## Background
Network operators keep Power-over-Ethernet switches in 19 inch racks. When a switch loses its mains or its internal supply, the phones, cameras and access points behind it go dead. They need a 1U external redundant power system that stands by for several switches and feeds those that fail. We plan 2,000 a year.

## Goals
- Connect six switches and carry any three at once. Each takes up to 660 W at 54 V and 170 W at 12 V, at the end of a 1.5 m cable.
- Take over without a restart. Each switch input holds 1,000 µF and needs at least 48 V and 9.6 V. A healthy switch, whose own rails are 54 V and 12 V within 1 %, must draw nothing.
- A short on one cable moves the other switches' voltages by less than 10 %.
- Customers can buy capacity for one, two or three switches and add to it later.
- A failed supply is replaced from the rear aisle, bare-handed and with under 100 N, while the rest keeps running. The state of every output can be read from there.

## Constraints
- Rack: EIA-310, 1U, 482.6 mm wide, slots 465.1 and 31.75 mm apart, body under 450 mm. The unit hangs from the front rails alone and stays within its own 44.45 mm.
- At most 550 mm deep over everything that projects, cords and cables excluded. At most 12 kg, for one installer.
- Switch cables end in a 20-way, two-row 4.2 mm plug, 43.2 x 10 mm, whose flange takes M3 screws 58.6 mm apart.
- Mains 100 to 240 V through C13 cords. Earth lug with two M4 holes 16 mm apart; bond 0.1 ohm at most. The 54 V side is isolated for 1,500 V (IEEE 802.3).
- Dry rooms up to 40 °C. Air passes front to rear and warms by 20 K at most.
- Works cost: 650 euros fully equipped.
- The maker is a sheet-metal and electronics assembly shop. It funds hard press tools for parts up to 250 mm long and has no plastics moulding.

## Design

## What three failed switches ask of 1U

1. **Power.** A switch takes 660 + 170 = 830 W at the far end of its cable. I allow 930 W at the source, 740 W at 54 V and 190 W at 12 V, to cover the drops on the way. Three make 2,790 W.
2. **Heat.** I estimate 270 W of loss at full load. At 20 K that needs 270 / (1.2 x 1005 x 20) = 0.011 m³/s, or 11 l/s.
3. **Hanging load.** The full unit weighs 10 kg, with its centre about 250 mm behind the rails. That is 10 x 9.81 x 0.25 = 25 N·m, or about 12 N·m an ear.

## Ports in front, supplies behind

4. **Three 930 W supplies.** One fixed supply of 2.8 kW would take all six switches' cover with it when it failed. Two of 1,400 W would leave one and a half switches covered after a failure, and could not be sold in steps of one switch. I buy sealed hot-swap supplies with fan, inlet, latch, handle and cord retainer. The cost aim decides this: developing and approving our own mains converter would load only 2,000 units a year. Each supply caps its input at 10 A, all that its C14 inlet is rated for.
5. **Ports at the front.** Six ports at 70.5 mm take 423 mm and three supply heads 258 mm. Together they do not fit across a 442 mm rear, and supplies must come out there.
6. **Short, wide supplies.** The board and its gap take the first 178 mm. Cord retainers project 42.5 mm behind and port-cover screws 8.3 mm in front. Within 550 mm that leaves 321 mm for a supply; the chosen one is 265 mm long and 86 mm wide.
7. **A cut-back rear.** The supply heads are 43 mm high. Between a floor and a cover of 1.21 mm they would need 45.4 mm, more than 1U. The rear is therefore cut away 294 mm wide and 57 mm deep. The two corners left standing hold eight lamps (six ports, system, alarm) and the earth studs.

## Taking over before 1,000 µF runs down

8. **Armed in advance.** At 170 W the 12 V input draws 14 A, and more as it sags, so 1,000 µF falls from 11.88 to 9.6 V in 0.14 ms. A relay is far too slow. Each port is live as soon as its cable is in, with both rails trimmed 3 % low, to 52.4 and 11.64 V. At 1 % tolerance the highest backup is 52.9 and 11.76 V and the lowest healthy switch 53.5 and 11.88 V, so a healthy switch draws nothing.
9. **One board for all.** The supplies feed common planes: 3 x 740 / 52.4 = 42 A and 3 x 190 / 11.64 = 49 A. Each port needs its own electronic limiter on each rail, which also blocks current from a healthy switch; these circuits are not drawn. A fuse alone would let a short drag the planes down until it melted.
10. **Sequenced pins.** In the port header returns mate first, power next and signals last, so that a port's limiter, once drawn, can switch it off before its power pins part.

## Bays that guide, stop and hold a supply

11. **Four sheet channels at 98 mm.** They leave 0.3 mm a side round an 80 mm body. The supply's head overlaps the guide ends by 2.7 mm a side, which is the stop; beside the web only 0.8 mm of that is flat, beyond the bend. The card edge is then 10 mm inside its socket.
12. **The latch.** Its tongue enters a window in the guide by 2 mm. Full travel moves it 49 x sin 3.2° = 2.7 mm. With the supply hard over by 0.3 mm that leaves 0.4 mm to spare. The tongue's 0.8 mm thick end lies 1.2 to 2 mm deep, so it barely meets the edge of the 1.21 mm web, and a hard pull may slip it behind that edge. It must enter only about 1.2 mm, so that its whole end meets the web; the model still has 2 mm.
13. **Upside down.** A tab lanced from the floor runs in a groove under the supply. An inverted supply strikes it about 14 mm in.
14. **Earth and empty bays.** A spring strip under the cover fills the 1.08 mm over each supply. An empty bay takes a blank with a hook and one screw, so that the fans do not draw air back through it.

## A thin box hung by its nose

15. **1.21 mm steel.** Pan, cover and guides weigh about 4.9 kg. In 2 mm sheet they would add 3.2 kg and take the unit past 12 kg. I get stiffness from closed shapes instead: guides tie floor to cover, and the rear corners are screwed into boxes.
16. **Flush screws.** A 2.4 mm screw head on top would take the 43.5 mm body out of 1U. All 21 cover screws are countersunk.
17. **Ears of 2.28 mm S355.** 12 N·m over slots 31.75 mm apart gives 378 N at each. With a lever of 10.4 mm to the leg, half the ear's height sees 378 x 10.4 / (20.5 x 2.28² / 6) = 220 MPa. Mild steel guarantees only 140 MPa. The ears also fit at the rear, on pads embossed as high as the cover's skirt.
18. **The front.** 173 hexagons of 4.8 mm give 34.5 cm² above the ports, so 11 l/s enters at about 3.2 m/s. Tinned bronze clips on the window edges earth each plug's flange or port cover.

## Making 2,000 a year

- Pan and cover: DC01, turret punched and folded, because they exceed the 250 mm tool limit. Edges are brushed; powder coat, with threads and earthing faces masked.
- Guides, ears, port covers, blanks, clips and finger strips: progressive dies, paid for by 4,000 to 12,000 pieces a year. The guide's long flanges and lip follow on the brake; its corners stay open, so that the bends do not meet.
- Insulator: 0.5 mm flame-retardant polycarbonate film, cut with a steel-rule die.
- Boards: FR4. The main one is 430 x 173 x 2 mm.
- Bought: supplies, sockets, headers, lamps, clinch parts, rivets and screws.

## Order of assembly

1. Clinch standoffs, studs and nuts into the pan; rivet in the guides; push on the clips.
2. Stick down the insulator.
3. Lower the soldered board 12 mm behind its place, slide it under the 13 mm front flange and screw it down. It clears the guides by 4 mm.
4. Fit the lamp board and its ribbon.
5. Stick the finger strips to the cover and screw the cover on.
6. Fit ears and earth nuts, then supplies, blanks and port covers.

## Check against the brief

- Six switches, any three at full power: to be tested. Estimated drops leave 723 W and 179 W at the switch.
- Takeover: to be tested. I estimate dips to 49.2 and 9.8 V; the 12 V margin is only 0.2 V.
- Healthy switch draws nothing: to be tested. The worst tolerances leave only 0.12 V on the 12 V rail.
- Short on one cable, under 10 %: to be tested, after the port limiters are designed.
- Capacity in steps of one switch: met, with three bays and two blanks.
- Supply swap: bare-handed from the rear, met; under 100 N and the latch's hold against a pull, to be tested with the shallower tongue. That the rest keeps running is not shown: with three switches fed, two supplies give 1,860 W against 3 x 856 = 2,568 W, so the limiters must also shed one port. The latch leaf reaches an estimated 800 MPa at its stop, the price of a thumb release in this width; its temper and fatigue life must be settled with the supply's maker.
- State readable from the rear: met, eight lamps.
- Rack sizes: met; 446.6 mm over the ear legs.
- Within its own 1U on front ears alone: missed. I estimate 1.1 mm of sag at the bay mouths, 0.6 mm of it in the next unit's space. A second pair of ears at the rear about halves the sag. The brief allows only the front pair, so thicker ears must bring the sag under (44.45 - 43.5) / 2 = 0.47 mm; the 450 mm limit leaves them just under 4 mm a side. How thick they must be, and whether the thin sheet must grow too within the 2 kg left and the 1.08 mm over each supply, has to be worked out, and the sag of a full unit measured at its rear corners, which hang lowest, before release. The model does not yet have this change: it still has the 2.28 mm ears and 1.21 mm sheet.
- Depth: met, 494 mm.
- Mass: met, 10 kg.
- Cable plugs and earth lug: met, with windows of 47 x 13.2 mm, M3 threads 58.6 mm apart and M4 studs 16 mm apart.
- Mains through C13 cords: they fit; full load at 100 V, to be tested. Without its cap each supply could draw about (2,790 + 270) / 3 / 100 = 10.2 A there, and the C14 inlet is rated 10 A. Capped at 10 A it still gives 1,000 - 90 = 910 W at 100 V, and a switch at full load takes about 660 x 740 / 723 + 170 x 190 / 179 = 856 W with its drops. The 54 W between them hang on estimated losses and drops.
- Earth bond and 1,500 V isolation: to be tested.
- 40 °C room and 20 K rise: to be tested. With one fan stopped I estimate 20 l/s, or 11 K. There are no flaps, so a stopped fan's bay leaks air backwards, against the front-to-rear flow asked for. Each bay or supply needs a flap, which is not in the model yet.
- Cost: not costed; the full parts list must be priced against the 650 euros before release. Bought supplies, undedicated tooling for the large panels and one sheet thickness for the pan, cover, guides, port covers and blanks serve it.

design.py (build123d, millimetres) builds the pieces and their assembly, and ends with product, the parts list, where each made piece names the folder of its shop programs. Its other words: bodies: what moves as one, the first standing still; joins: how the copies of a body hold; joints: a tree, each at 0 in the pose drawn; after: joints that move first; holds_by: the pair that keeps a setting, or hand, or load; loose: taken away before the rest moves; stops: copies that meet at the end of a range; cables: drawn only; order: each copy with the way it comes from, and how far; show: about six seconds of the product at work; comes_out: pulls right out; beside: lies by the product; flexes: a piece that bends as the hinge; bends: pressed aside as the other moves; yearly: how many are made in a year; spec: the ratings, loads, sizes and flows of such a product; turn: leaves its place by turning; tools: tool points with their payload. Part 1 of 2:

FILE: design.py
"""1U external redundant power system: six DC ports in front, three hot-swap supplies behind."""
from math import atan, cos, degrees, radians, sin, tan

from build123d import *


# Chassis
W, H, D = 442, 43.5, 443  # under the 43.65 of 1U when painted
T, BEND = 1.21, 0.65  # 18 gauge steel and its inside radius
R = T + BEND
LAP_GAP = 0.3  # between the cover's flanges and the pan's walls, for the bends' tolerance
PAN_X = W / 2 - T - LAP_GAP  # outside of the pan's sides
TUCK_X = PAN_X - T - LAP_GAP  # outside of the cover's rear flanges
RECESS_X, MOUTH = 147, 386  # the rear is cut back this wide, to the mouths of the bays
TUCK_RECESS, TUCK_REAR = RECESS_X + T + LAP_GAP, D - T - LAP_GAP  # outside of the cover's flanges round the rear corners
RELIEF = 2  # slot where a flange ends inside the blank
CORNER_Z = R + 0.25  # front and rear walls widen here to close the corners
FRONT_X = PAN_X - R - 1  # the front's bend ends here, so that the brake's punch passes the side collars
RECESS_Y = MOUTH + 0.2  # the walls of the recess butt against the outer guides
FLOOR_REAR = RECESS_Y - RELIEF
LIP = 13  # flange on top of the front
COVER_FRONT, COVER_STEP, COVER_REAR = 0.5, 211, MOUTH - 1
SKIRT, TUCK = H - 1, 12  # depth of the cover's flanges outside and inside the pan
COLLAR = 1.1  # height of the drawn collars, tapped M3
FLAT_HEAD = {3: (3.8, 5.6), 4: (4.5, 7.5)}  # hole and head of undercut countersunk screws: DIN 965 heads
FRONT_SCREWS = [(101 * i, 6.5) for i in range(-2, 3)]
SIDE_Z, SKIRT_Y, TUCK_Y = 35.3, (100, 195), (250, 370)  # cover screws in the sides
CORNER_X, CORNER_Y = (RECESS_X + PAN_X) / 2, MOUTH + 28  # a screw in both walls of each rear corner makes it a box that carries the bays

# Front
PORT_PITCH, PORT_Z = 70.5, 12.2
PORT_X = [(i - 2.5) * PORT_PITCH for i in range(6)]
WINDOW_W, WINDOW_H, PORT_SCREW_X = 47, 13.2, 29.3
VENT, VENT_DX, VENT_Z = 4.8, PORT_PITCH / 12, 23.2
VENT_DZ = VENT_DX / cos(radians(30))
NAME_FIELDS = {(-35, 4), (-34, 3), (31, 4), (33, 4), (35, 4)}  # column and row of vents left shut in the top corners
VENTS = [(i * VENT_DX, VENT_Z + j * VENT_DZ / 2) for j in range(5) for i in range(-35, 36) if (i + j) % 2 and (i, j) not in NAME_FIELDS]
SLOT_L, SLOT_H, SLOT_Z, SLOT_PITCH = 7.5, 1.25, 3.75, PORT_PITCH / 7
SLOT_X = [(i - 20.5) * SLOT_PITCH for i in range(42)]
CLIP_L, CLIP_T, CLIP_R, CLIP_FRONT, CLIP_TAB = 46.6, 0.12, 0.36, 1.9, (12.6, 2.6)
CLIP_GAP, CLIP_BACK, CLIP_LEAN, CLIP_FREE = 1.37, 2.35, 8, 2  # the back leg leans in, and further when free: it pinches the wall by 0.24
CLIP_Y = 0.07 - CLIP_T  # both legs are drawn a little into the wall
CLIP_FINGER_X, CLIP_FINGER, CLIP_SLIT = 13, (2.6, 0.9), 0.5
PLATE_W, PLATE_H, PLATE_EAR, PLATE_BOSS = 50, 14, 11, (43, 5, 1.8)  # port cover
PLATE_CORNER, BOSS_CORNER, FERRULE, CAPTIVE_L = 1.5, 2, 5.5, 4
PLATE_TILT = degrees(atan(CAPTIVE_L / (PLATE_H / 2 - 1.5)))
PLATE_Y, PLATE_TURN, PLATE_PUSH = D + 100, 90 + PLATE_TILT, 45

# Ears: EIA-310 rack face, 1U
RACK_W, RACK_HOLES, RACK_RISE, RACK_SLOT = 482.6, 465.1, 31.75, (10, 7)
EAR_T, EAR_BEND, EAR_W, EAR_CORNER = 2.28, 1.85, (RACK_W - W) / 2, 2
EAR_NECK, EAR_LEG_H, EAR_LEG = 5, 41, 60  # length of the leg
EAR_SCREWS = [(y, dz) for y in (20, 50) for dz in (-5.5, 5.5)]
NUT_HOLE = 5.4  # for a self-clinching M4 nut
PAD, PAD_CORNER, PAD_Y = (40, 20, 1.5), 3, D - sum(y for y, _ in EAR_SCREWS) / 4  # at the rear an ear sits on a pad as high as the cover's skirt
POST_D, POST_L = 5.4, 8
CLINCH = 0.1  # the sheet flows into a groove of a clinched shank, which is drawn this much over its hole

# Supplies and bays, to the maker's own sizes
BAY_PITCH, BAY_PLAY = 98, 0.3
BAY_X = [i * BAY_PITCH for i in (-1, 0, 1)]
BODY_W, BODY_H, BODY_L = 80, 40, 208  # the part inside the bay
HEAD_W, HEAD_H, HEAD_L = 86, 43, D - MOUTH
NOSE = MOUTH - BODY_L
GUIDE_W, GUIDE_H, GUIDE_L = BAY_PITCH - BODY_W - 2 * BAY_PLAY, H - 2 * T, 194
GUIDE_LIP = 8  # on the open side, where it leads the next supply
GUIDE_X = [(i - 1.5) * BAY_PITCH for i in range(4)]
REAR_SCREW_Y = MOUTH - 7.5
RIVET_D, RIVET_HOLE, RIVET_HEAD, RIVET_SINK = 3, 3.1, 6, 0.84
RIVET_Y = [REAR_SCREW_Y - 88 * i for i in range(3)]
KEY_X, KEY_Y, KEY_W, KEY_L = -15, MOUTH - 15, 20, 4  # tab that bars a supply put in upside down
CARD_W, CARD_T, CARD_L, CARD_Z = 64, 1.6, 12, 11.5  # card edge
FAN_X, FAN_W, FAN_L, FAN_D, FAN_SET, GUARD_T = 6.5, 40, 28, 38, 7, 2
INLET_X, INLET_Z = -23.5, 18  # a plug in it leaves 20 for the thumb on the neighbour's latch
STRIP_T, STRIP_R, STRIP_FOOT, STRIP_Y = 0.15, 0.8, 6, MOUTH - 3  # finger strip
FINGERS, FINGER_W, FINGER_PITCH, FINGER_L, FINGER_TIP, FINGER_SLOPE = 7, 8, 10, 9, 2.5, 10.5
STRIP_L, FINGER_ROOT = (FINGERS - 1) * FINGER_PITCH + FINGER_W, STRIP_FOOT - 1

# The supply's own latch and handle, with y from the mouth of the bay and z from its floor
LATCH_T, LATCH_W, LATCH_RIB, LATCH_X, LATCH_Z = 0.8, 18, 4.5, BODY_W / 2 - 1.2, 29.5
LATCH_START, LATCH_ROOT, LATCH_FLEX, LATCH_END, LATCH_SWING = -64, -56, 5, HEAD_L + 10, 3.2
LATCH_RIVETS = [(s * LATCH_W / 4, (LATCH_START + LATCH_ROOT) / 2) for s in (-1, 1)]
CATCH_Y, CATCH_L, CATCH_H, CATCH = -6.7, 15, 9, 2  # rear edge and size of the guide's window, and how deep the tongue enters
TONGUE_END, TONGUE_FLAT, TONGUE_W, TONGUE_R, TONGUE_SLOPE, TONGUE_SLIT = CATCH_Y - 0.3, 3, 7, 3.2, 15, 1
TONGUE_RISE = BODY_W / 2 + BAY_PLAY + CATCH - LATCH_X - LATCH_T
TONGUE_Y = TONGUE_END - TONGUE_FLAT - TONGUE_RISE / tan(radians(TONGUE_SLOPE))
TONGUE_ROOT = TONGUE_Y - 2
TONGUE = [(TONGUE_ROOT, LATCH_T / 2), (TONGUE_Y, LATCH_T / 2), *[(y, LATCH_T / 2 + TONGUE_RISE) for y in (TONGUE_END - TONGUE_FLAT, TONGUE_END)]]
GRIP, GRIP_Y, GRIP_SET = (21.5, 15, 12), HEAD_L + 9.5, 2.2  # thumb pad, set in from the leaf
HANDLE_T, HANDLE_R, HANDLE_W, HANDLE_X, HANDLE_Z = 1.9, 1.6, 12, 15, 5.2
HANDLE_SPAN, HANDLE_REACH, HANDLE_L, HANDLE_RIVET_X = 30, 26, 53, 22.5

# The supply's cord retainer: a wire bail that drops behind a C13 plug, 23 x 32, whose body ends 35 to 40 from the inlet
LUG_X, LUG_W, LUG_H = 12, 4, 7  # on the supply, to each side of the plug
BAIL_D, BAIL_R, BAIL_L, BAIL_SWING = 2, 4, 38, 95
SADDLE_H, SADDLE_SLOPE, BAIL_Z = 14.5, 60, INLET_Z - 2.5  # the vee sits on a cord's sleeve of 10
BAIL_X, SADDLE_X = LUG_X + LUG_W + BAIL_R, SADDLE_H / tan(radians(SADDLE_SLOPE))
BAIL_HALF = [(LUG_X, 0, 0), (BAIL_X, 0, 0), (BAIL_X, BAIL_L, 0), (SADDLE_X, BAIL_L, 0)]
BAIL = [*BAIL_HALF, (0, BAIL_L, SADDLE_H), *[(-x, y, z) for x, y, z in BAIL_HALF[::-1]]]

# Bay blank, with y from the floor of the bay and z into it
BLANK_X, BLANK_DEPTH, BLANK_FLANGE = (BAY_PLAY - BAY_PITCH / 2, HEAD_W / 2), 21, 72
BLANK_NOTCH = ([KEY_X + s * (KEY_W / 2 + 3) for s in (-1, 1)], 12)  # the bottom flange passes the key
BLANK_SCREW, BLANK_SCREW_Z = 5.2, BODY_H / 2  # from the middle of the left guide, whose end it screws into
BLANK_COLLAR = 0.6  # low, so that the brake's punch passes it
HOOK_W, HOOK_ROOT, HOOK_X, HOOK_SLIT = CATCH_H - 1.5, BODY_W / 2 - 6, BODY_W / 2 - 2, 1.5
HOOK_Z = 1.5 * T - TONGUE_END  # the hook enters the right guide's latch window by 2.5
HOOK = [(HOOK_ROOT, T / 2), (HOOK_X, T / 2), (HOOK_X, HOOK_Z), (BODY_W / 2 + BAY_PLAY + 2.5, HOOK_Z)]

# Boards
OUTPUTS = {12: 190, 54: 740}  # volts and watts of each supply: system and PoE
TRIM = 0.03  # a strap in each socket sets both rails this much under a load's own, so that a healthy load draws nothing
STANDOFF_D, STANDOFF_L, BOARD_HOLE = 4.2, 5, 3.5
BOARD_W, BOARD_FRONT, BOARD_REAR, BOARD_T = 430, 3, NOSE - 2, 2
BOARD_TOP = STANDOFF_L + BOARD_T
BOARD_HOLES = [(70 * i, 22) for i in range(-3, 4)] + [(x, BOARD_REAR - 10) for x in (-210, *GUIDE_X, 210)]
FILM_W, FILM_T, FILM_HOLE = BOARD_W + 2, 0.5, 8
HEADER_Y, HEADER, PIN_PITCH = 5.5, (43.2, 12.8, 10), 4.2  # 4.2 mm two-row power header, 20 ways
PIN_ROWS, PIN_HOLE, PEG_Y, PEG_D = (13.9, 19.4), 1.8, 6.6, 3  # from the header's face
PIN_TIPS = (3, 3, 2, 2, 5, 5, 2, 2, 3, 3)  # depth behind the face, by column: returns mate first, then power, signals last
SOCKET, SOCKET_PLAY = (72, 16, 11.4), 0.7  # its contacts float, and follow a card that lies so far off centre
SOCKET_Z, CONTACT_X, CONTACT_W, CONTACT_T = T + CARD_Z - BOARD_TOP, (-25.5, -10.5, 10.5, 25.5), 11, 0.3  # 12 V, its return, the 54 V return and 54 V
CONTACT_POCKET, CONTACT_JAW = (2.5, 14, 5), [(-13.85, 1.5), (-5, 0.75), (-3, 1.4)]  # each jaw presses 0.2 into the card
LAMP_Z = 18  # lamps are in the left rear corner, earth in the right
LAMPS = [(10 * i - 15, y) for y in (2, 9) for i in range(4)]
LAMP_BOARD, LAMP_SCREWS, LAMP_HOLE, LAMP_LEADS = (58, 30, 1.6), [(-24, 0), (24, 0)], 3.6, 2.54
SPACER_L, SPACER_HOLE, SPIGOT_L = 3, 4.3, 1.4  # soldered under the lamp board and screwed from outside
RIBBON_MAIN, RIBBON_LAMP, RIBBON_PLUG = (-CORNER_X + 3, BOARD_REAR - 10), (0, -8), (20.3, 8.9, 12)
STUD_D, EARTH = 4, [(CORNER_X + dx, 15) for dx in (-8, 8)]  # for a two-hole lug

UP, CORNER = (Align.CENTER, Align.CENTER, Align.MIN), (Align.MIN, Align.MIN)
SIDES = (-1, 1)


def face(origin, normal, x_dir=None):
    """A place whose z points along the normal."""
    return Plane(origin, x_dir=x_dir, z_dir=normal).location


def block(xs, ys, zs, mode=Mode.ADD):
    """A box between two values on each axis."""
    with Locations((min(xs), min(ys), min(zs))):
        Box(*(max(v) - min(v) for v in (xs, ys, zs)), align=Align.MIN, mode=mode)


def flange(start, end, height, t=T, r=BEND):
    """An edge flange of a sheet on z = 0: it rises on the right of the line from start to end."""
    along = Vector(end) - Vector(start)
    with BuildPart() as part:
        with BuildSketch(Plane(start, x_dir=along.cross(Vector(0, 0, 1)), z_dir=-along)):
            with Locations((0, r + t)):
                Circle(r + t)
                Circle(r, mode=Mode.SUBTRACT)
            Rectangle(r + t, r + t, align=CORNER, mode=Mode.INTERSECT)
            with Locations((r, r + t)):
                Rectangle(t, height - r - t, align=CORNER)
        extrude(amount=-along.length)
    return part.part


def bent(points, t, r):
    """The section of a strip along its middle line."""
    with BuildSketch() as section:
        with BuildLine():
            FilletPolyline(points, radius=r + t / 2)
        trace(line_width=t)
    return section.sketch


def collars(places, d, height=COLLAR):
    """Tapped collars, drawn up from a sheet's inner face."""
    with Locations(places):
        Cylinder((d + T) / 2, height, align=UP)
        Cylinder(d / 2, 2 * T, mode=Mode.SUBTRACT)


def boss(length, width, rise, corner):
    """The shape of an emboss, on z = 0; its hollow is the same shape, one sheet lower."""
    with BuildPart() as part:
        with BuildSketch():
            RectangleRounded(length + 2 * rise, width + 2 * rise, corner + rise)
        extrude(amount=rise, taper=45)
    return part.part


def countersinks(places, d, t=T):
    with Locations(places):
        CounterSinkHole(FLAT_HEAD[d][0] / 2, FLAT_HEAD[d][1] / 2, t, 90)


def holes(places, d, depth=T):
    with Locations(places):
        Hole(d / 2, depth)


LATCH_PLACE = Location((LATCH_X, 0, LATCH_Z), (0, 90, 0))
GRIP_PLACE = Pos(0, GRIP_Y, -GRIP_SET)
HANDLE_PLACE = Location((HANDLE_X, HEAD_L, HANDLE_Z), (-90, 0, 0))
BAIL_PLACE = Pos(INLET_X, HEAD_L + LUG_H / 2, BAIL_Z)
BLANK_SCREW_PLACE = face((BLANK_SCREW - BAY_PITCH / 2, BLANK_SCREW_Z, T), (0, 0, -1))
LAMP_PLACE = face((-CORNER_X, D - T - SPACER_L, LAMP_Z), (0, -1, 0), (1, 0, 0))
SIDE_EARS = [(y, H / 2 + dz) for ey, dz in EAR_SCREWS for y in (ey, D - ey)]  # the ears fit at either end
EAR_NUT_PLACES = [face((s * (PAN_X - T + PAD[2] * (y > D / 2)), y, z), (-s, 0, 0)) for s in SIDES for y, z in SIDE_EARS]
CORNER_SCREW_PLACES = [face((s * CORNER_X, D, SIDE_Z), (0, 1, 0)) for s in SIDES] + [face((s * RECESS_X, CORNER_Y, SIDE_Z), (-s, 0, 0)) for s in SIDES]


def make_pan():
    x, y, top, pad = PAN_X - R, D - R, H - T, boss(*PAD, PAD_CORNER)
    with BuildPart() as pan:
        block((-x, x), (R, y), (0, T))
        block((-RECESS_X - R, RECESS_X + R), (FLOOR_REAR, D), (0, T), Mode.SUBTRACT)
        add(flange((-FRONT_X, R), (FRONT_X, R), R + 1))
        add(Location((0, 0, top), (-90, 0, 0)) * flange((-x, R), (x, R), LIP))
        block((-PAN_X, PAN_X), (0, T), (CORNER_Z, top - R))
        with BuildPart(mode=Mode.PRIVATE) as right:  # side, rear corner and the wall of the recess
            add(flange((x, R), (x, y), H - R))
            add(flange((x, y), (RECESS_X + R, y), H - R))
            block((RECESS_X, PAN_X), (D - T, D), (CORNER_Z, H - R))
            add(flange((RECESS_X + R, y), (RECESS_X + R, RECESS_Y), H - R))
            add(face((PAN_X, PAD_Y, H / 2), (1, 0, 0), (0, 1, 0)) * pad)
            add(face((PAN_X - T, PAD_Y, H / 2), (1, 0, 0), (0, 1, 0)) * pad, mode=Mode.SUBTRACT)
        add([right.part, right.part.mirror(Plane.YZ)])
        for s in SIDES:
            block((s * RECESS_X, s * (RECESS_X + R + 1)), (FLOOR_REAR, RECESS_Y), (0, T), Mode.SUBTRACT)
        for bx in BAY_X:
            xs = (bx + KEY_X - KEY_W / 2, bx + KEY_X + KEY_W / 2)
            block(xs, (KEY_Y - KEY_L, KEY_Y), (0, T), Mode.SUBTRACT)
            block(xs, (KEY_Y - T / 2, KEY_Y + T / 2), (0, KEY_L + T / 2))
        collars([face((px + s * PORT_SCREW_X, T, PORT_Z), (0, 1, 0)) for px in PORT_X for s in SIDES]
                + [face((sx, sy, top - T), (0, 0, -1)) for sx, sy in FRONT_SCREWS]
                + [face((s * (PAN_X - T), sy, SIDE_Z), (-s, 0, 0)) for s in SIDES for sy in SKIRT_Y], 3)
        holes(EAR_NUT_PLACES, NUT_HOLE)
        countersinks([face((s * PAN_X, sy, SIDE_Z), (s, 0, 0)) for s in SIDES for sy in TUCK_Y] + CORNER_SCREW_PLACES, 3)
        with Locations([face((gx, ry, 0), (0, 0, -1)) for gx in GUIDE_X for ry in RIVET_Y]):
            CounterSinkHole(RIVET_HOLE / 2, RIVET_HEAD / 2, T, 120)
        rear = lambda px, pz: face((px, D, pz), (0, 1, 0))
        holes(BOARD_HOLES, STANDOFF_D)
        holes([rear(lx - CORNER_X, ly + LAMP_Z) for lx, ly in LAMPS + LAMP_SCREWS], LAMP_HOLE)
        holes([rear(*p) for p in EARTH], STUD_D)
        with BuildSketch(Plane.XZ):
            with Locations(VENTS):
                RegularPolygon(VENT / 2, 6, major_radius=False)
            with Locations([(px, PORT_Z) for px in PORT_X]):
                Rectangle(WINDOW_W, WINDOW_H)
            with Locations([(sx, SLOT_Z) for sx in SLOT_X]):
                Rectangle(SLOT_L, SLOT_H)
        extrude(amount=-T, mode=Mode.SUBTRACT)
    return pan.part


def make_cover():
    """Lies on its top. Its flanges lap outside the pan in front and inside it behind."""
    x, xi, xr, yr = W / 2 - R, TUCK_X - R, TUCK_RECESS + R, TUCK_REAR - R
    with BuildPart() as cover:
        block((0, x), (COVER_FRONT, COVER_STEP), (0, T))
        block((0, xi), (COVER_STEP, yr), (0, T))
        block((0, xr), (COVER_REAR, D), (0, T), Mode.SUBTRACT)
        block((xr, xr + 1), (COVER_REAR, COVER_REAR + RELIEF), (0, T), Mode.SUBTRACT)
        block((xi - 1, x), (COVER_STEP, COVER_STEP + RELIEF), (0, T), Mode.SUBTRACT)
        add(flange((x, COVER_FRONT), (x, COVER_STEP), SKIRT))
        corners = [(xi, COVER_STEP + RELIEF), (xi, yr), (xr, yr), (xr, COVER_REAR + RELIEF)]
        for start, end in zip(corners, corners[1:]):
            add(flange(start, end, TUCK))
        countersinks([face((W / 2, y, H - SIDE_Z), (1, 0, 0)) for y in SKIRT_Y], 3)
        collars([face((TUCK_X - T, y, H - SIDE_Z), (-1, 0, 0)) for y in TUCK_Y]
                + [face((CORNER_X, TUCK_REAR - T, H - SIDE_Z), (0, -1, 0)), face((TUCK_RECESS + T, CORNER_Y, H - SIDE_Z), (1, 0, 0))], 3)
        holes([face((W / 2, y, H / 2 + dz), (1, 0, 0)) for y, dz in EAR_SCREWS], FLAT_HEAD[4][0])
        mirror(about=Plane.YZ)
        countersinks([face((sx, sy, 0), (0, 0, -1)) for sx, sy in FRONT_SCREWS + [(gx, REAR_SCREW_Y) for gx in GUIDE_X]], 3)
    return cover.part


def make_guide():
    """A channel shut at both ends, lying on its web: x runs down from the cover, y = 0 is the mouth.."""
    x0, x1, y0, y1 = R, GUIDE_H - R, R - GUIDE_L, -R
    with BuildPart() as guide:
        block((x0, x1), (y0, y1), (0, T))
        corners = [(x0, y0), (x1, y0), (x1, y1), (x0, y1)]
        for start, end, height in zip(corners, corners[1:] + corners[:1], (GUIDE_W, GUIDE_W - R, GUIDE_W, GUIDE_W)):
            add(flange(start, end, height))
        add(face((GUIDE_H, 0, 0), (-1, 0, 0), (0, 0, 1)) * flange((GUIDE_W - R, y0), (GUIDE_W - R, y1), GUIDE_LIP))
        x = GUIDE_H - LATCH_Z
        block((x - CATCH_H / 2, x + CATCH_H / 2), (CATCH_Y - CATCH_L, CATCH_Y), (0, T), Mode.SUBTRACT)
        collars([face((T, REAR_SCREW_Y - MOUTH, GUIDE_W / 2), (1, 0, 0))], 3)
        collars([face((GUIDE_H - BLANK_SCREW_Z, -T, GUIDE_W / 2 + BLANK_SCREW), (0, -1, 0))], 3, BLANK_COLLAR)
        holes([face((GUIDE_H, y - MOUTH, GUIDE_W / 2), (1, 0, 0)) for y in RIVET_Y], RIVET_HOLE)
    return guide.part

def make_ear():
    r = EAR_T + EAR_BEND
    with BuildPart() as ear:
        with BuildSketch():
            with Locations(((EAR_NECK + EAR_W) / 2, 0)):
                RectangleRounded(EAR_W - EAR_NECK, H, EAR_CORNER)
            with Locations((r, -EAR_LEG_H / 2)):
                Rectangle(EAR_NECK, EAR_LEG_H, align=CORNER)
            with Locations([((RACK_HOLES - W) / 2, s * RACK_RISE / 2) for s in SIDES]):
                SlotOverall(*RACK_SLOT, mode=Mode.SUBTRACT)
            with Locations((EAR_W / 2, 0)):
                Circle(POST_D / 2, mode=Mode.SUBTRACT)
        extrude(amount=EAR_T)
        add(flange((r, EAR_LEG_H / 2), (r, -EAR_LEG_H / 2), EAR_LEG, EAR_T, EAR_BEND))
        countersinks([face((EAR_T, dz, y), (1, 0, 0)) for y, dz in EAR_SCREWS], 4, EAR_T)
    return ear.part

def clip_hems():
    """From and to of the three hems, between which two contact fingers stand."""
    gap = CLIP_FINGER[0] / 2 + CLIP_SLIT
    return [(-CLIP_L / 2, -CLIP_FINGER_X - gap), (gap - CLIP_FINGER_X, CLIP_FINGER_X - gap), (CLIP_FINGER_X + gap, CLIP_L / 2)]


def make_clip(tabs):
    """A plug's flange or a port cover is screwed down on it and so earthed. Its face lies on z = 0, the window's edge at y = 0."""
    a, y = radians(CLIP_LEAN), CLIP_R + CLIP_T / 2
    crown = Vector(y, CLIP_GAP + 1.5 * CLIP_T)
    hook = bent([(-1, CLIP_T / 2), (y, CLIP_T / 2), crown, crown - Vector(cos(a), sin(a)) * CLIP_BACK], CLIP_T, CLIP_R)
    with BuildPart() as clip:
        block((-CLIP_L / 2, CLIP_L / 2), (-CLIP_FRONT, 0), (0, CLIP_T))
        for s in SIDES:
            with Locations((s * CLIP_FINGER_X, 0)):
                Box(*CLIP_FINGER, CLIP_T, align=(Align.CENTER, Align.MIN, Align.MIN))
            if tabs:
                with Locations((s * SLOT_PITCH, 0)):
                    Box(*CLIP_TAB, CLIP_T, align=(Align.CENTER, Align.MAX, Align.MIN))
        for x0, x1 in clip_hems():
            with BuildSketch(Plane.YZ.offset(x0)):
                add(hook)
            extrude(amount=x1 - x0)
    return clip.part


def make_upper_clip():
    return make_clip(tabs=False)


def make_lower_clip():
    return make_clip(tabs=True)


def make_port_cover():
    ridge = boss(*PLATE_BOSS, BOSS_CORNER)
    with BuildPart() as plate:
        with BuildSketch():
            RectangleRounded(PLATE_W, PLATE_H, PLATE_CORNER)
            SlotCenterToCenter(2 * PORT_SCREW_X, PLATE_EAR)
        extrude(amount=T)
        add(Pos(0, 0, T) * ridge)
        add(ridge, mode=Mode.SUBTRACT)
        holes([(s * PORT_SCREW_X, 0) for s in SIDES], FERRULE)
    return plate.part


def make_finger_strip():
    """Its foot lies on z = 0."""
    a = radians(FINGER_SLOPE)
    knee = Vector(-STRIP_FOOT, STRIP_T / 2)
    crest = knee + Vector(-cos(a), sin(a)) * FINGER_L
    tip = crest + Vector(-cos(a), -sin(a)) * FINGER_TIP
    with BuildPart() as strip:
        with BuildSketch(Plane.YZ):
            add(bent([(0, STRIP_T / 2), knee, crest, tip], STRIP_T, STRIP_R))
        extrude(amount=STRIP_L / 2, both=True)
        with Locations((0, -FINGER_ROOT)), GridLocations(FINGER_PITCH, 0, FINGERS - 1, 1):
            Box(FINGER_PITCH - FINGER_W, 20, 5, align=(Align.CENTER, Align.MAX, Align.CENTER), mode=Mode.SUBTRACT)
    return strip.part


def make_bay_blank():
    """Shuts an empty bay: it is hooked into the latch window, swung in and screwed down. The finger strip presses on its top flange.."""
    x, y0, y1, (notch, depth) = BLANK_FLANGE / 2, R, BODY_H - R, BLANK_NOTCH
    with BuildPart() as blank:
        block(BLANK_X, (y0, y1), (0, T))
        add([flange((x, y1), (-x, y1), BLANK_DEPTH), flange((-x, y0), (x, y0), BLANK_DEPTH)])
        block(notch, (0, T), (depth, BLANK_DEPTH), Mode.SUBTRACT)
        block((HOOK_ROOT, HEAD_W), [LATCH_Z + s * (HOOK_W / 2 + HOOK_SLIT) for s in SIDES], (0, T), Mode.SUBTRACT)
        with BuildSketch(Plane.XZ.offset(-LATCH_Z)):
            add(bent(HOOK, T, BEND))
        extrude(amount=HOOK_W / 2, both=True)
        holes([BLANK_SCREW_PLACE], FERRULE)
    return blank.part


def make_board():
    with BuildPart() as board:
        block((-BOARD_W / 2, BOARD_W / 2), (BOARD_FRONT, BOARD_REAR), (0, BOARD_T))
        holes(BOARD_HOLES, BOARD_HOLE, BOARD_T)
        holes([(x + s * 4.5 * PIN_PITCH, HEADER_Y + PEG_Y) for x in PORT_X for s in SIDES], PEG_D, BOARD_T)
        holes([(x + (i - 4.5) * PIN_PITCH, HEADER_Y + y) for x in PORT_X for i in range(10) for y in PIN_ROWS], PIN_HOLE, BOARD_T)
    return board.part


def make_lamp_board():
    with BuildPart() as board:
        Box(*LAMP_BOARD, align=UP)
        holes(LAMP_SCREWS, SPACER_HOLE, LAMP_BOARD[2])
        holes([(x + s * LAMP_LEADS / 2, y) for x, y in LAMPS for s in SIDES], 0.9, LAMP_BOARD[2])
    return board.part


def make_insulator():
    with BuildPart() as film:
        block((-FILM_W / 2, FILM_W / 2), (BOARD_FRONT, BOARD_REAR), (0, FILM_T))
        holes(BOARD_HOLES, FILM_HOLE)
    return film.part


# Bought parts
INLET_PLACE = face((INLET_X, HEAD_L, INLET_Z), (0, 1, 0), (0, 0, 1))
FAN_PLACE = face((FAN_X, HEAD_L - FAN_SET, BODY_H / 2), (0, -1, 0), (1, 0, 0))
INLET, INLET_LUGS = (28, 19.5, 21), (30, 10, 2)


def make_supply():
    """Sealed AC supply, which comes with its latch, handle and cord retainer. The body lies in the bay, the shoulder of its head meets the guides at y = 0."""
    x, floor = BODY_W / 2, LATCH_X + LATCH_T - LATCH_RIB - (HEAD_L - LATCH_ROOT) * sin(radians(LATCH_SWING))
    low, high = LATCH_Z - LATCH_W / 2 - 0.6, LATCH_Z + LATCH_W / 2 + 0.6  # the latch's channel, whose floor is its stop
    with BuildPart() as supply:
        block((-x, x), (-BODY_L, 0), (0, BODY_H))
        chamfer(supply.edges().group_by(Axis.Y)[0], 1)
        with BuildSketch(Plane.XZ):
            with Locations((0, H / 2 - T)):
                RectangleRounded(HEAD_W, HEAD_H, 1)
        extrude(amount=-HEAD_L)
        block((LATCH_X, HEAD_W), (LATCH_START - 1, LATCH_ROOT), (low, high), Mode.SUBTRACT)
        block((floor, HEAD_W), (LATCH_ROOT, HEAD_L), (low, high), Mode.SUBTRACT)
        with Locations([LATCH_PLACE * Pos(p) for p in LATCH_RIVETS]):
            Cylinder(RIVET_D / 2, LATCH_T, align=UP)
        block((KEY_X - KEY_W / 2 - 1, KEY_X + KEY_W / 2 + 1), (-BODY_L, -5), (0, KEY_L + 0.5), Mode.SUBTRACT)
        block((2 - x, floor - 1.5), (2 - BODY_L, 10), (KEY_L + 2, BODY_H - 1.5), Mode.SUBTRACT)  # air way
        with Locations((-6, -BODY_L, 27)), GridLocations(6, 0, 10, 1):
            Box(5, 6, 21, mode=Mode.SUBTRACT)  # air inlet
        with Locations(FAN_PLACE):
            Cylinder(FAN_D / 2, HEAD_L, align=UP, mode=Mode.SUBTRACT)
            Cylinder(FAN_D / 2 - 1, 2 * (FAN_SET - GUARD_T), mode=Mode.SUBTRACT)
            Box(FAN_W, FAN_W, FAN_L, align=UP, mode=Mode.SUBTRACT)
        holes([FAN_PLACE * p for p in HexLocations(2.6, 9, 9) if p.position.length < FAN_D / 2 - 2], 4.6, FAN_SET)  # fan guard
        lugs = [BAIL_PLACE * face((s * (LUG_X + LUG_W / 2), 0, 0), (1, 0, 0)) for s in SIDES]
        with Locations(lugs):
            Box(LUG_H, LUG_H, LUG_W)
        block((INLET_X + LUG_X, INLET_X + BAIL_X + BAIL_D), (HEAD_L, HEAD_L + LUG_H + BAIL_R), (BAIL_Z - LUG_H / 2, BAIL_Z - BAIL_D / 2))  # the bail rests here
        holes(lugs, BAIL_D + 0.3, LUG_W / 2 + 1)
        add(HANDLE_PLACE * make_handle(), mode=Mode.SUBTRACT)
        with Locations(INLET_PLACE):
            Box(*INLET, align=(Align.CENTER, Align.CENTER, Align.MAX), mode=Mode.SUBTRACT)
        with Locations(INLET_PLACE * Pos(0, 0, -INLET[2])):
            Box(*INLET_LUGS, align=UP, mode=Mode.SUBTRACT)
    return supply.part


def make_latch():
    """A thin leaf on z = 0. Its edges are turned in, so that it bends only at its root."""
    x, ys = LATCH_W / 2 - 2 * LATCH_T, (LATCH_ROOT + LATCH_FLEX, HEAD_L + 1)
    with BuildPart() as latch:
        block((-LATCH_W / 2, LATCH_W / 2), (LATCH_START, ys[0]), (0, LATCH_T))
        block((-x, x), (ys[0], LATCH_END), (0, LATCH_T))
        for s in SIDES:
            add(Location((0, 0, LATCH_T), (0, 180, 0)) * flange(*[(s * x, y) for y in ys[::s]], LATCH_RIB, LATCH_T, LATCH_T))
        block([s * (TONGUE_W / 2 + TONGUE_SLIT) for s in SIDES], (TONGUE_ROOT, TONGUE_END + TONGUE_SLIT), (0, LATCH_T), Mode.SUBTRACT)
        with BuildSketch(Plane.YZ):
            add(bent(TONGUE, LATCH_T, TONGUE_R))
        extrude(amount=TONGUE_W / 2, both=True)
        holes(LATCH_RIVETS, RIVET_D, LATCH_T)
    return latch.part


def make_grip():
    """Thumb pad on the end of the leaf."""
    with BuildPart() as grip:
        Box(*GRIP)
        fillet(grip.edges(), 1)
        block([s * (LATCH_W / 2 - 2 * LATCH_T) for s in SIDES], (-GRIP[1], LATCH_END - GRIP_Y), (GRIP_SET, GRIP_SET + LATCH_T), Mode.SUBTRACT)
    return grip.part


def make_handle():
    """A strap with its feet on z = 0, and the two rivets that hold it.."""
    x, z0, z1 = (HANDLE_SPAN - HANDLE_T) / 2, HANDLE_T / 2, HANDLE_REACH - HANDLE_T / 2
    with BuildPart() as handle:
        with BuildSketch(Plane.XZ):
            add(bent([(-HANDLE_L / 2, z0), (-x, z0), (-x, z1), (x, z1), (x, z0), (HANDLE_L / 2, z0)], HANDLE_T, HANDLE_R))
        extrude(amount=HANDLE_W / 2, both=True)
        with Locations([(s * HANDLE_RIVET_X, 0) for s in SIDES]):
            Cylinder(RIVET_D / 2, 2 * HANDLE_T)
            with Locations([(0, 0, s * (HANDLE_T + 0.5)) for s in SIDES]):
                Cylinder(0.7 * RIVET_D, 1)
    return handle.part


def make_cord_retainer():
    """Its ends spring into the supply's lugs, on the x axis. A pull on the plug draws its vee down on the cord.."""
    with BuildPart() as bail:
        with BuildLine():
            FilletPolyline(BAIL, radius=BAIL_R)
        with BuildSketch(Plane.YZ.offset(LUG_X)):
            Circle(BAIL_D / 2)
        sweep()
    return bail.part


def make_fan():
    """The supply's own fan, 40 x 28.."""
    with BuildPart() as fan:
        Box(FAN_W, FAN_W, FAN_L, align=UP)
        Hole(FAN_D / 2)
        Cylinder(9, FAN_L - 2, align=UP)
        with PolarLocations(0, 2):
            Box(FAN_W, 1.5, 2, align=UP)
        with Locations((0, 0, FAN_L / 2)), PolarLocations(FAN_D / 2 - 6, 5):
            Box(10, 12, 1, rotation=(50, 0, 0))
    return fan.part


def make_inlet():
    """IEC 60320 C14."""
    top = (Align.CENTER, Align.CENTER, Align.MAX)
    with BuildPart() as inlet:
        Box(*INLET, align=top)
        with Locations((0, 0, -INLET[2])):
            Box(*INLET_LUGS, align=UP)
        with BuildSketch() as recess:
            Rectangle(24.25, 16.3)
            chamfer(recess.vertices().group_by(Axis.Y)[-1], 4.5)
        extrude(amount=-18, mode=Mode.SUBTRACT)
        for x, y, length in ((-7, -2, 12), (7, -2, 12), (0, 2, 15)):
            with Locations((x, y, -18)):
                Box(2, 4, length, align=UP)
    return inlet.part


def make_card_edge():
    """The supply's output fingers.."""
    with BuildPart() as card:
        Box(CARD_W, CARD_L, CARD_T, align=(Align.CENTER, Align.MAX, Align.CENTER))
        chamfer(card.edges().filter_by(Axis.Z).group_by(Axis.Y)[0], 1)
        chamfer(card.edges().filter_by(Axis.X).group_by(Axis.Y)[0], 0.5)
    return card.part


def make_socket():
    """Right-angle card-edge socket with a funnel."""
    with BuildPart() as socket:
        Box(*SOCKET, align=(Align.CENTER, Align.MAX, Align.MIN))
        with Locations((0, 0, SOCKET_Z)):
            Box(CARD_W + 2 * SOCKET_PLAY, 2 * CARD_L, CARD_T + 2 * SOCKET_PLAY, mode=Mode.SUBTRACT)
        chamfer(socket.faces().sort_by(Axis.Y)[-1].inner_wires()[0].edges(), 2)
        start, end, height = CONTACT_POCKET
        for x in CONTACT_X:
            block([x + s * CONTACT_W / 2 for s in SIDES], (-start, -end), [SOCKET_Z + s * height / 2 for s in SIDES], Mode.SUBTRACT)
    return socket.part


def make_contact():
    """The four power clips of a socket, which pinch the card.."""
    with BuildPart() as contact:
        with BuildSketch(*[Plane.YZ.offset(x) for x in CONTACT_X]):
            add(bent([(y, -z) for y, z in CONTACT_JAW[::-1]] + CONTACT_JAW, CONTACT_T, 2 * CONTACT_T))
        extrude(amount=CONTACT_W / 2, both=True)
    return contact.part


def make_header():
    """Right-angle power header; its face is at y = 0."""
    pins = [((i - 4.5) * PIN_PITCH, HEADER[2] / 2 + (j - 0.5) * PIN_PITCH, i, j) for i in range(10) for j in (0, 1)]
    with BuildPart() as header:
        Box(*HEADER, align=(Align.CENTER, Align.MIN, Align.MIN))
        with BuildSketch(Plane.XZ):
            with Locations([(x, z) for x, z, i, j in pins if (i + 1) // 2 % 2 == j]):
                Rectangle(3.7, 3.7)
            with Locations([(x, z) for x, z, i, j in pins if (i + 1) // 2 % 2 != j]):  # keyed cells
                Polygon((-1.85, 1.85), (-1.85, -1), (-1, -1.85), (1, -1.85), (1.85, -1), (1.85, 1.85), align=None)
        extrude(amount=-10, mode=Mode.SUBTRACT)
        for x, z, i, j in pins:
            block((x - 0.55, x + 0.55), (PIN_TIPS[i], PIN_ROWS[j]), (z - 0.55, z + 0.55))
            block((x - 0.55, x + 0.55), (PIN_ROWS[j] - 0.55, PIN_ROWS[j] + 0.55), (-BOARD_T - 1, z + 0.55))
        with Locations((0, PEG_Y, -BOARD_T)), GridLocations(9 * PIN_PITCH, 0, 2, 1):
            Cylinder(PEG_D / 2 - 0.05, BOARD_T, align=UP)
    return header.part


def make_ribbon_plug():
    with BuildPart() as plug:
        Box(*RIBBON_PLUG, align=UP)
    return plug.part


def make_lamp():
    with BuildPart() as lamp:
        Cylinder(1.5, 5.15, align=UP)
        fillet(lamp.edges().sort_by(Axis.Z)[-1], 1.45)
        Cylinder(1.9, 1, align=UP)
        with Locations((0, 0, -2)), GridLocations(LAMP_LEADS, 0, 2, 1):
            Box(0.5, 0.5, 4)
    return lamp.part


def cross_recess(z, span, depth):
    with Locations((0, 0, z)):
        Box(span, span / 4, 2 * depth, mode=Mode.SUBTRACT)
        Box(span / 4, span, 2 * depth, mode=Mode.SUBTRACT)


def make_flat_screw(d, length):
    hole, head = FLAT_HEAD[d]
    sink = (head - hole) / 2
    with BuildPart() as screw:
        with BuildSketch(Plane.XZ):
            Polygon((0, 0), (0, -length), (d / 2 - 0.3, -length), (d / 2, 0.3 - length), (d / 2, -sink), (hole / 2, -sink), (head / 2, 0), align=None)
        revolve(axis=Axis.Z)
        cross_recess(0, 0.9 * d, 0.4 * d)
    return screw.part


def make_pan_screw():
    with BuildPart() as screw:
        Cylinder(2.8, 2.4, align=UP)
        fillet(screw.edges().sort_by(Axis.Z)[-1], 1.3)
        with Locations((0, 0, -3)):
            Cylinder(1.5, 6)
        cross_recess(2.4, 3, 1.5)
    return screw.part


def make_captive_screw():
    with BuildPart() as screw:
        Cylinder((FERRULE + CLINCH) / 2, T, align=UP)
        Cylinder(1.5, 2 * CAPTIVE_L)
        with Locations((0, 0, T)):
            Cylinder(3.6, 7, align=UP)
        fillet(screw.edges().sort_by(Axis.Z)[-1], 0.8)
        cross_recess(T + 7, 3.2, 1.6)
    return screw.part


def make_rivet():
    grip = 2 * T
    with BuildPart() as rivet:
        with BuildSketch(Plane.XZ):
            Polygon((0.8, 0), (0.8, -grip - 2.5), (1.6, -grip - 2.5), (2.2, -grip - 0.8), (2.2, -grip), (RIVET_D / 2, -grip),
                    (RIVET_D / 2, -RIVET_SINK), (RIVET_HOLE / 2, -RIVET_SINK), (RIVET_HEAD / 2, 0), align=None)
        revolve(axis=Axis.Z)
    return rivet.part


def make_standoff(d, length, shank_d, shank_l):
    """A barrel tapped M3, on the shank that lies in the sheet."""
    with BuildPart() as standoff:
        Cylinder(shank_d / 2, shank_l, align=UP)
        with Locations((0, 0, shank_l)):
            Cylinder(d / 2, length - shank_l, align=UP)
        Hole(1.5)
    return standoff.part


def make_ear_nut():
    with BuildPart() as nut:
        Cylinder(3.95, 2, align=UP)
        Cylinder(NUT_HOLE / 2, 1.8)
        Hole(2)
    return nut.part


def make_stud():
    with BuildPart() as stud:
        Cylinder(STUD_D / 2, 12, align=UP)
        chamfer(stud.edges().sort_by(Axis.Z)[-1], 0.45)
    return stud.part


def make_earth_nut():
    with BuildPart() as nut:
        Cylinder(5, 1.2, align=UP)
        with BuildSketch():
            RegularPolygon(3.5, 6, major_radius=False)
        extrude(amount=4.6)
        Hole(2)
    return nut.part


BAYS = [Pos(x, MOUTH, T) for x in BAY_X]
EARS = [face((s * W / 2, 0, H / 2), (0, 1, 0), (s, 0, 0)) for s in SIDES]
PLATE_REST = Vector(0, PLATE_Y, PLATE_H / 2 * sin(radians(PLATE_TILT)))
SPARES = [Location(PLATE_REST + (x, 0, 0), (-PLATE_TILT, 0, 0)) for x in PORT_X]
BLANKS = [Location((s * 192, D + 45, BLANK_DEPTH), (0, 180, 90 + 90 * s)) * Pos(0, -BODY_H / 2) for s in SIDES]

COVER_SCREW_PLACES = ([Pos(x, y, H) for x, y in FRONT_SCREWS + [(x, REAR_SCREW_Y) for x in GUIDE_X]]
                      + [face((s * x, y, SIDE_Z), (s, 0, 0)) for s in SIDES for x, ys in ((W / 2, SKIRT_Y), (PAN_X, TUCK_Y)) for y in ys] + CORNER_SCREW_PLACES)

if __name__ == "__main__":
    guide, ear, upper, lower, plate = make_guide(), make_ear(), make_upper_clip(), make_lower_clip(), make_port_cover()
    strip, latch, grip, handle, bail, blank = make_finger_strip(), make_latch(), make_grip(), make_handle(), make_cord_retainer(), make_bay_blank()
    supply, inlet, card, socket, header = make_supply(), make_inlet(), make_card_edge(), make_socket(), make_header()
    plug, lamp, rivet, stud, nut = make_ribbon_plug(), make_lamp(), make_rivet(), make_stud(), make_earth_nut()
    flat3, flat4, screw, captive = make_flat_screw(3, 5), make_flat_screw(4, 8), make_pan_screw(), make_captive_screw()

    standoff, post = make_standoff(STANDOFF_D, STANDOFF_L, STANDOFF_D, T), make_standoff(POST_D, POST_L, POST_D + CLINCH, EAR_T)
    spacer, fan, ear_nut, contact = make_standoff(6, SPIGOT_L + SPACER_L, SPACER_HOLE - 0.1, SPIGOT_L), make_fan(), make_ear_nut(), make_contact()
    assembly = Compound(children=[
        make_pan(),  # Pan-1
        Location((0, 0, H), (0, 180, 0)) * make_cover(),  # Cover-1
        *[p * flat3 for p in COVER_SCREW_PLACES],  # Cover screw
        *[Location((x - GUIDE_W / 2, MOUTH, H - T), (0, 90, 0)) * guide for x in GUIDE_X],  # Bay guide
        *[Location((x, y, 0), (180, 0, 0)) * rivet for x in GUIDE_X for y in RIVET_Y],  # Rivet
        *[p * ear for p in EARS],  # Ear
        *[p * Location((EAR_W / 2, 0, EAR_T), (180, 0, 0)) * post for p in EARS],  # Ear post
        *[p * face((EAR_T, dz, y), (1, 0, 0)) * flat4 for p in EARS for y, dz in EAR_SCREWS],  # Ear screw
        *[p * ear_nut for p in EAR_NUT_PLACES],  # Ear nut
        *[face((x, CLIP_Y, PORT_Z + WINDOW_H / 2), (0, 1, 0), (1, 0, 0)) * upper for x in PORT_X],  # Upper clip
        *[face((x, CLIP_Y, PORT_Z - WINDOW_H / 2), (0, 1, 0), (-1, 0, 0)) * lower for x in PORT_X],  # Lower clip
        *[p * plate for p in SPARES],  # Port cover
        *[p * Pos(s * PORT_SCREW_X, 0) * captive for p in SPARES for s in SIDES],  # Captive screw
        *[p * BLANK_SCREW_PLACE * captive for p in BLANKS],  # Captive screw
        *[Location((x, STRIP_Y, H - T), (0, 180, 0)) * strip for x in BAY_X],  # Finger strip
        Pos(0, 0, T) * make_insulator(),  # Insulator-1
        *[Pos(p) * standoff for p in BOARD_HOLES],  # Standoff
        *[LAMP_PLACE * Location((x, y, SPIGOT_L), (180, 0, 0)) * spacer for x, y in LAMP_SCREWS],  # Spacer
        Pos(0, 0, STANDOFF_L) * make_board(),  # Board-1
        LAMP_PLACE * make_lamp_board(),  # Lamp board-1
        *[Pos(x, y, BOARD_TOP) * screw for x, y in BOARD_HOLES],  # Board screw
        *[LAMP_PLACE * Location((x, y, -SPACER_L - T), (180, 0, 0)) * screw for x, y in LAMP_SCREWS],  # Board screw
        *[Pos(x, HEADER_Y, BOARD_TOP) * header for x in PORT_X],  # Port header
        *[Pos(x, BOARD_REAR, BOARD_TOP) * socket for x in BAY_X],  # Supply socket
        *[Pos(x, BOARD_REAR, BOARD_TOP + SOCKET_Z) * contact for x in BAY_X],  # Socket contact
        Pos(*RIBBON_MAIN, BOARD_TOP) * plug,  # Ribbon header-1
        LAMP_PLACE * Pos(*RIBBON_LAMP, LAMP_BOARD[2]) * plug,  # Ribbon header-2
        *[LAMP_PLACE * Location((x, y, 0), (180, 0, 0)) * lamp for x, y in LAMPS],  # LED
        *[face((x, D - T, z), (0, 1, 0)) * stud for x, z in EARTH],  # Earth stud
        *[face((x, D, z), (0, 1, 0)) * nut for x, z in EARTH],  # Earth nut
        *[b * supply for b in BAYS],  # Supply
        *[b * INLET_PLACE * inlet for b in BAYS],  # Inlet
        *[b * FAN_PLACE * fan for b in BAYS],  # Fan 12 V 11 W 31 CFM 1000 Pa
        *[b * Pos(0, -BODY_L, CARD_Z) * card for b in BAYS],  # Card edge
        *[b * LATCH_PLACE * latch for b in BAYS],  # Latch
        *[b * LATCH_PLACE * GRIP_PLACE * grip for b in BAYS],  # Latch grip
        *[b * HANDLE_PLACE * handle for b in BAYS],  # Handle
        *[b * BAIL_PLACE * bail for b in BAYS],  # Cord retainer
        *[p * blank for p in BLANKS],  # Bay blank
    ])


def copies(name, *numbers):
    """Names of copies: one number counts from 1, two give the first and the last."""
    first, last = numbers if len(numbers) == 2 else (1, *numbers)
    return [f"{name}-{i}" for i in range(first, last + 1)]


def made(folder, material, finish, **more):
    return {"folder": folder, "material": material, "finish": finish, **more}


def bought(name, material, finish, grams, **more):
    return {"bought": name, "material": material, "finish": finish, "grams": grams, **more}


def thread(male, d, start, end):
    return {"male": male, "d": d, "pitch": {3: 0.5, 4: 0.7}[d], "from": list(start), "to": list(end)}


def put(names, way=(0, 0, 1), travel=60):
    return {"put": names, "from": way, "travel": travel}


def supply_bodies(n):
    """What moves as one in a bought supply."""
    parts = {"supply": ("Supply", "Inlet", FAN, "Card edge", "Handle"), "leaf": ("Latch", "Latch grip"), "retainer": ("Cord retainer",)}
    return {f"{body} {n}": [f"{name}-{n}" for name in names] for body, names in parts.items()}


def cover_screws(n):
    return copies("Captive screw", 2 * n - 1, 2 * n)


STEEL, SPRING, BRONZE = "steel DC01", "stainless spring steel 301", "phosphor bronze"  # painted DC01 is electro-galvanised, so masked seats don't rust
STRONG = "structural steel S355"  # the cold-forming grade S355MC
GREY = "#48494b paint"
UNIT = ("hot-swap AC power supply 930 W, 100-240 V in, input capped at 10 A (910 W out at 100 V), isolated 54 V 13.7 A and 12 V 15.8 A out within 1%, "
        f"with a trim pin ({TRIM:.0%} lower at full power), current-share pins, fuse, C14 inlet, latch, handle and cord retainer")
CONNECTOR = f"right-angle card-edge power connector, 1.6 card, 100 V, 25 A a clip, float {SOCKET_PLAY}"
FAN = "Fan 12 V 11 W 31 CFM 1000 Pa"
TRAVEL, BACK, NUMBERS, PORTS = BODY_L + CARD_L + 5, (0, 1, 0), (1, 2, 3), range(1, 7)
PLATE_WAY = Vector(0, CLIP_Y - PLATE_PUSH, PORT_Z) - PLATE_REST
PLATE_CENTRE = PLATE_REST + PLATE_WAY / 2 + PLATE_WAY.rotate(Axis.X, 90) / (2 * tan(radians(PLATE_TURN / 2)))
product = {
    "name": "1U external redundant power system",
    "yearly": 2000,
    "pieces": {
        "Pan": made("pan", STEEL, GREY),
        "Cover": made("cover", STEEL, GREY),
        "Bay guide": made("guide", STEEL, "zinc steel"),
        "Ear": made("ear", STRONG, "zinc steel"),
        "Upper clip": made("upper_clip", BRONZE, "tin", flexible=True),
        "Lower clip": made("lower_clip", BRONZE, "tin", flexible=True),
        "Port cover": made("port_cover", STEEL, GREY),
        "Finger strip": made("finger_strip", SPRING, "stainless steel", flexible=True),
        "Bay blank": made("bay_blank", STEEL, "zinc steel"),
        "Insulator": made("insulator", "PC V0", "black plastic"),
        "Board": made("board", "FR4", "black"),
        "Lamp board": made("lamp_board", "FR4", "green"),
        "Supply": bought(UNIT, "steel", GREY, 1350),  # its body is bare plated steel, only its head is painted
        "Inlet": bought(UNIT, "PA6 V0", "black plastic", 10),
        FAN: bought(UNIT, "PBT-GF30 V0", "black plastic", 50),
        "Card edge": bought(UNIT, "FR4", "gold", 3),
        "Latch": bought(UNIT, SPRING, "stainless steel", 19, flexible=True),
        "Latch grip": bought(UNIT, "PC-ABS V0", "#48494b plastic", 4),
        "Handle": bought(UNIT, "steel", "zinc steel", 18),
        "Cord retainer": bought(UNIT, SPRING, "stainless steel", 3, flexible=True),
        "Supply socket": bought(CONNECTOR, "PBT-GF30 V0", "black plastic", 18),
        "Socket contact": bought(CONNECTOR, BRONZE, "gold", 3, flexible=True),  # a set of four separate clips
        "Port header": bought("right-angle power connector 2 x 10, 4.2 mm pitch, 9 A a pin, sequenced pins", "PA6 V0", "#d8d8d4 plastic", 9),
        "Ribbon header": bought("box header 2 x 5, 2.54 mm pitch, with ribbon cable plug", "PBT-GF30 V0", "black plastic", 2),
        "LED": {"bought": "LED 3", "finish": "green plastic"},
        "Cover screw": bought("undercut countersunk screw M3 x 5, cross recess", "steel", "zinc steel", 0.35, threads=[thread(True, 3, (0, 0, -0.9), (0, 0, -5))]),
        "Ear screw": bought("undercut countersunk screw M4 x 8, cross recess", "steel", "zinc steel", 0.9, threads=[thread(True, 4, (0, 0, -1.5), (0, 0, -8))]),
        "Captive screw": bought("captive panel screw M3, press-in", "steel", "nickel", 2, threads=[thread(True, 3, (0, 0, 0), (0, 0, -CAPTIVE_L))]),  # only its ferrule is pressed in
        "Board screw": {"bought": "ISO7045 M3x6"},
        "Rivet": bought("steel blind rivet 3 x 6, countersunk, grip 1.5 to 3", "steel", "zinc steel", 0.4, set=True),
        "Ear nut": {"bought": "CLINCH M4"},
        "Standoff": {"bought": "STANDOFF M3x5"},
        "Spacer": bought("solder-on spacer M3 x 3, barrel 6", "steel", "tin", 0.6, threads=[thread(False, 3, (0, 0, SPIGOT_L + SPACER_L), (0, 0, 0))]),
        "Ear post": bought("self-clinching standoff M3 x 8, barrel 5.4", "steel", "nickel", 1.2, threads=[thread(False, 3, (0, 0, POST_L), (0, 0, 0))]),
        "Earth stud": {"bought": "STUD M4x12"},
        "Earth nut": bought("serrated flange nut M4, class 8, zinc plated", "steel", "zinc steel", 1.5, threads=[thread(False, 4, (0, 0, 0), (0, 0, 4.6))]),
    },
    "bodies": {"chassis": ["Pan-1"], **{body: parts for n in NUMBERS for body, parts in supply_bodies(n).items()},
               "port covers": copies("Port cover", 6) + copies("Captive screw", 12)},
    "joins": [*[[c, "Pan-1", "press"] for c in copies("Standoff", 13) + copies("Earth stud", 2) + copies("Ear nut", 16)],  # these, the posts and the ferrules are clinched
              *[[c, "Pan-1", "clamp"] for c in copies("Upper clip", 6) + copies("Lower clip", 6)],
              *[[f"Ear post-{n}", f"Ear-{n}", "press"] for n in (1, 2)],
              *[[c, f"Port cover-{n}", "press"] for n in PORTS for c in cover_screws(n)],
              *[[f"Captive screw-{12 + n}", f"Bay blank-{n}", "press"] for n in (1, 2)],
              *[[c, "Cover-1", "glue"] for c in copies("Finger strip", 3)],  # by conductive adhesive tape
              ["Insulator-1", "Pan-1", "glue"],
              *[[c, "Board-1", "solder"] for c in copies("Port header", 6) + copies("Supply socket", 3) + ["Ribbon header-1"]],
              *[[c, "Lamp board-1", "solder"] for c in copies("LED", 8) + copies("Spacer", 2) + ["Ribbon header-2"]]],
    "joints": [{"name": f"slide {n}", "type": "slide", "on": "chassis", "moves": f"supply {n}", "at": (x, MOUTH, H / 2), "axis": BACK,
                "range": [0, TRAVEL], "comes_out": True, "after": {f"latch {n}": LATCH_SWING}, "holds_by": [f"Latch-{n}", f"Bay guide-{n + 1}"]}
               for n, x in zip(NUMBERS, BAY_X)]
              # The leaf lets go with 11 N on the grip; at its stop it takes 13 N and 800 MPa
              + [{"name": f"latch {n}", "type": "hinge", "on": f"supply {n}", "moves": f"leaf {n}", "at": (b * LATCH_PLACE * Pos(0, LATCH_ROOT, LATCH_T / 2)).position,
                  "axis": (0, 0, 1), "range": [0, LATCH_SWING], "flexes": f"Latch-{n}"} for n, b in zip(NUMBERS, BAYS)]
              + [{"name": f"bail {n}", "type": "hinge", "on": f"supply {n}", "moves": f"retainer {n}", "at": (b * BAIL_PLACE).position, "axis": (1, 0, 0),
                  "range": [0, BAIL_SWING], "holds_by": "hand"} for n, b in zip(NUMBERS, BAYS)]
              + [{"name": "fit", "type": "turn-slide", "on": "chassis", "moves": "port covers", "at": PLATE_CENTRE, "axis": BACK, "about": (1, 0, 0),
                  "range": {"slide": [0, PLATE_PUSH], "turn": [0, PLATE_TURN]}, "loose": True}],
    "stops": [{"joint": f"slide {n}", "at": 0, "between": [f"Supply-{n}", f"Bay guide-{n + 1}"]} for n in NUMBERS]
             + [{"joint": f"latch {n}", "at": LATCH_SWING, "between": [f"Latch-{n}", f"Supply-{n}"]} for n in NUMBERS]
             + [{"joint": f"bail {n}", "at": at, "between": [f"Cord retainer-{n}", f"Supply-{n}"]} for n in NUMBERS for at in (0, BAIL_SWING)],
    "bends": [[f"Finger strip-{n}", f"Supply-{n}"] for n in NUMBERS] + [[f"Socket contact-{n}", f"Card edge-{n}"] for n in NUMBERS],
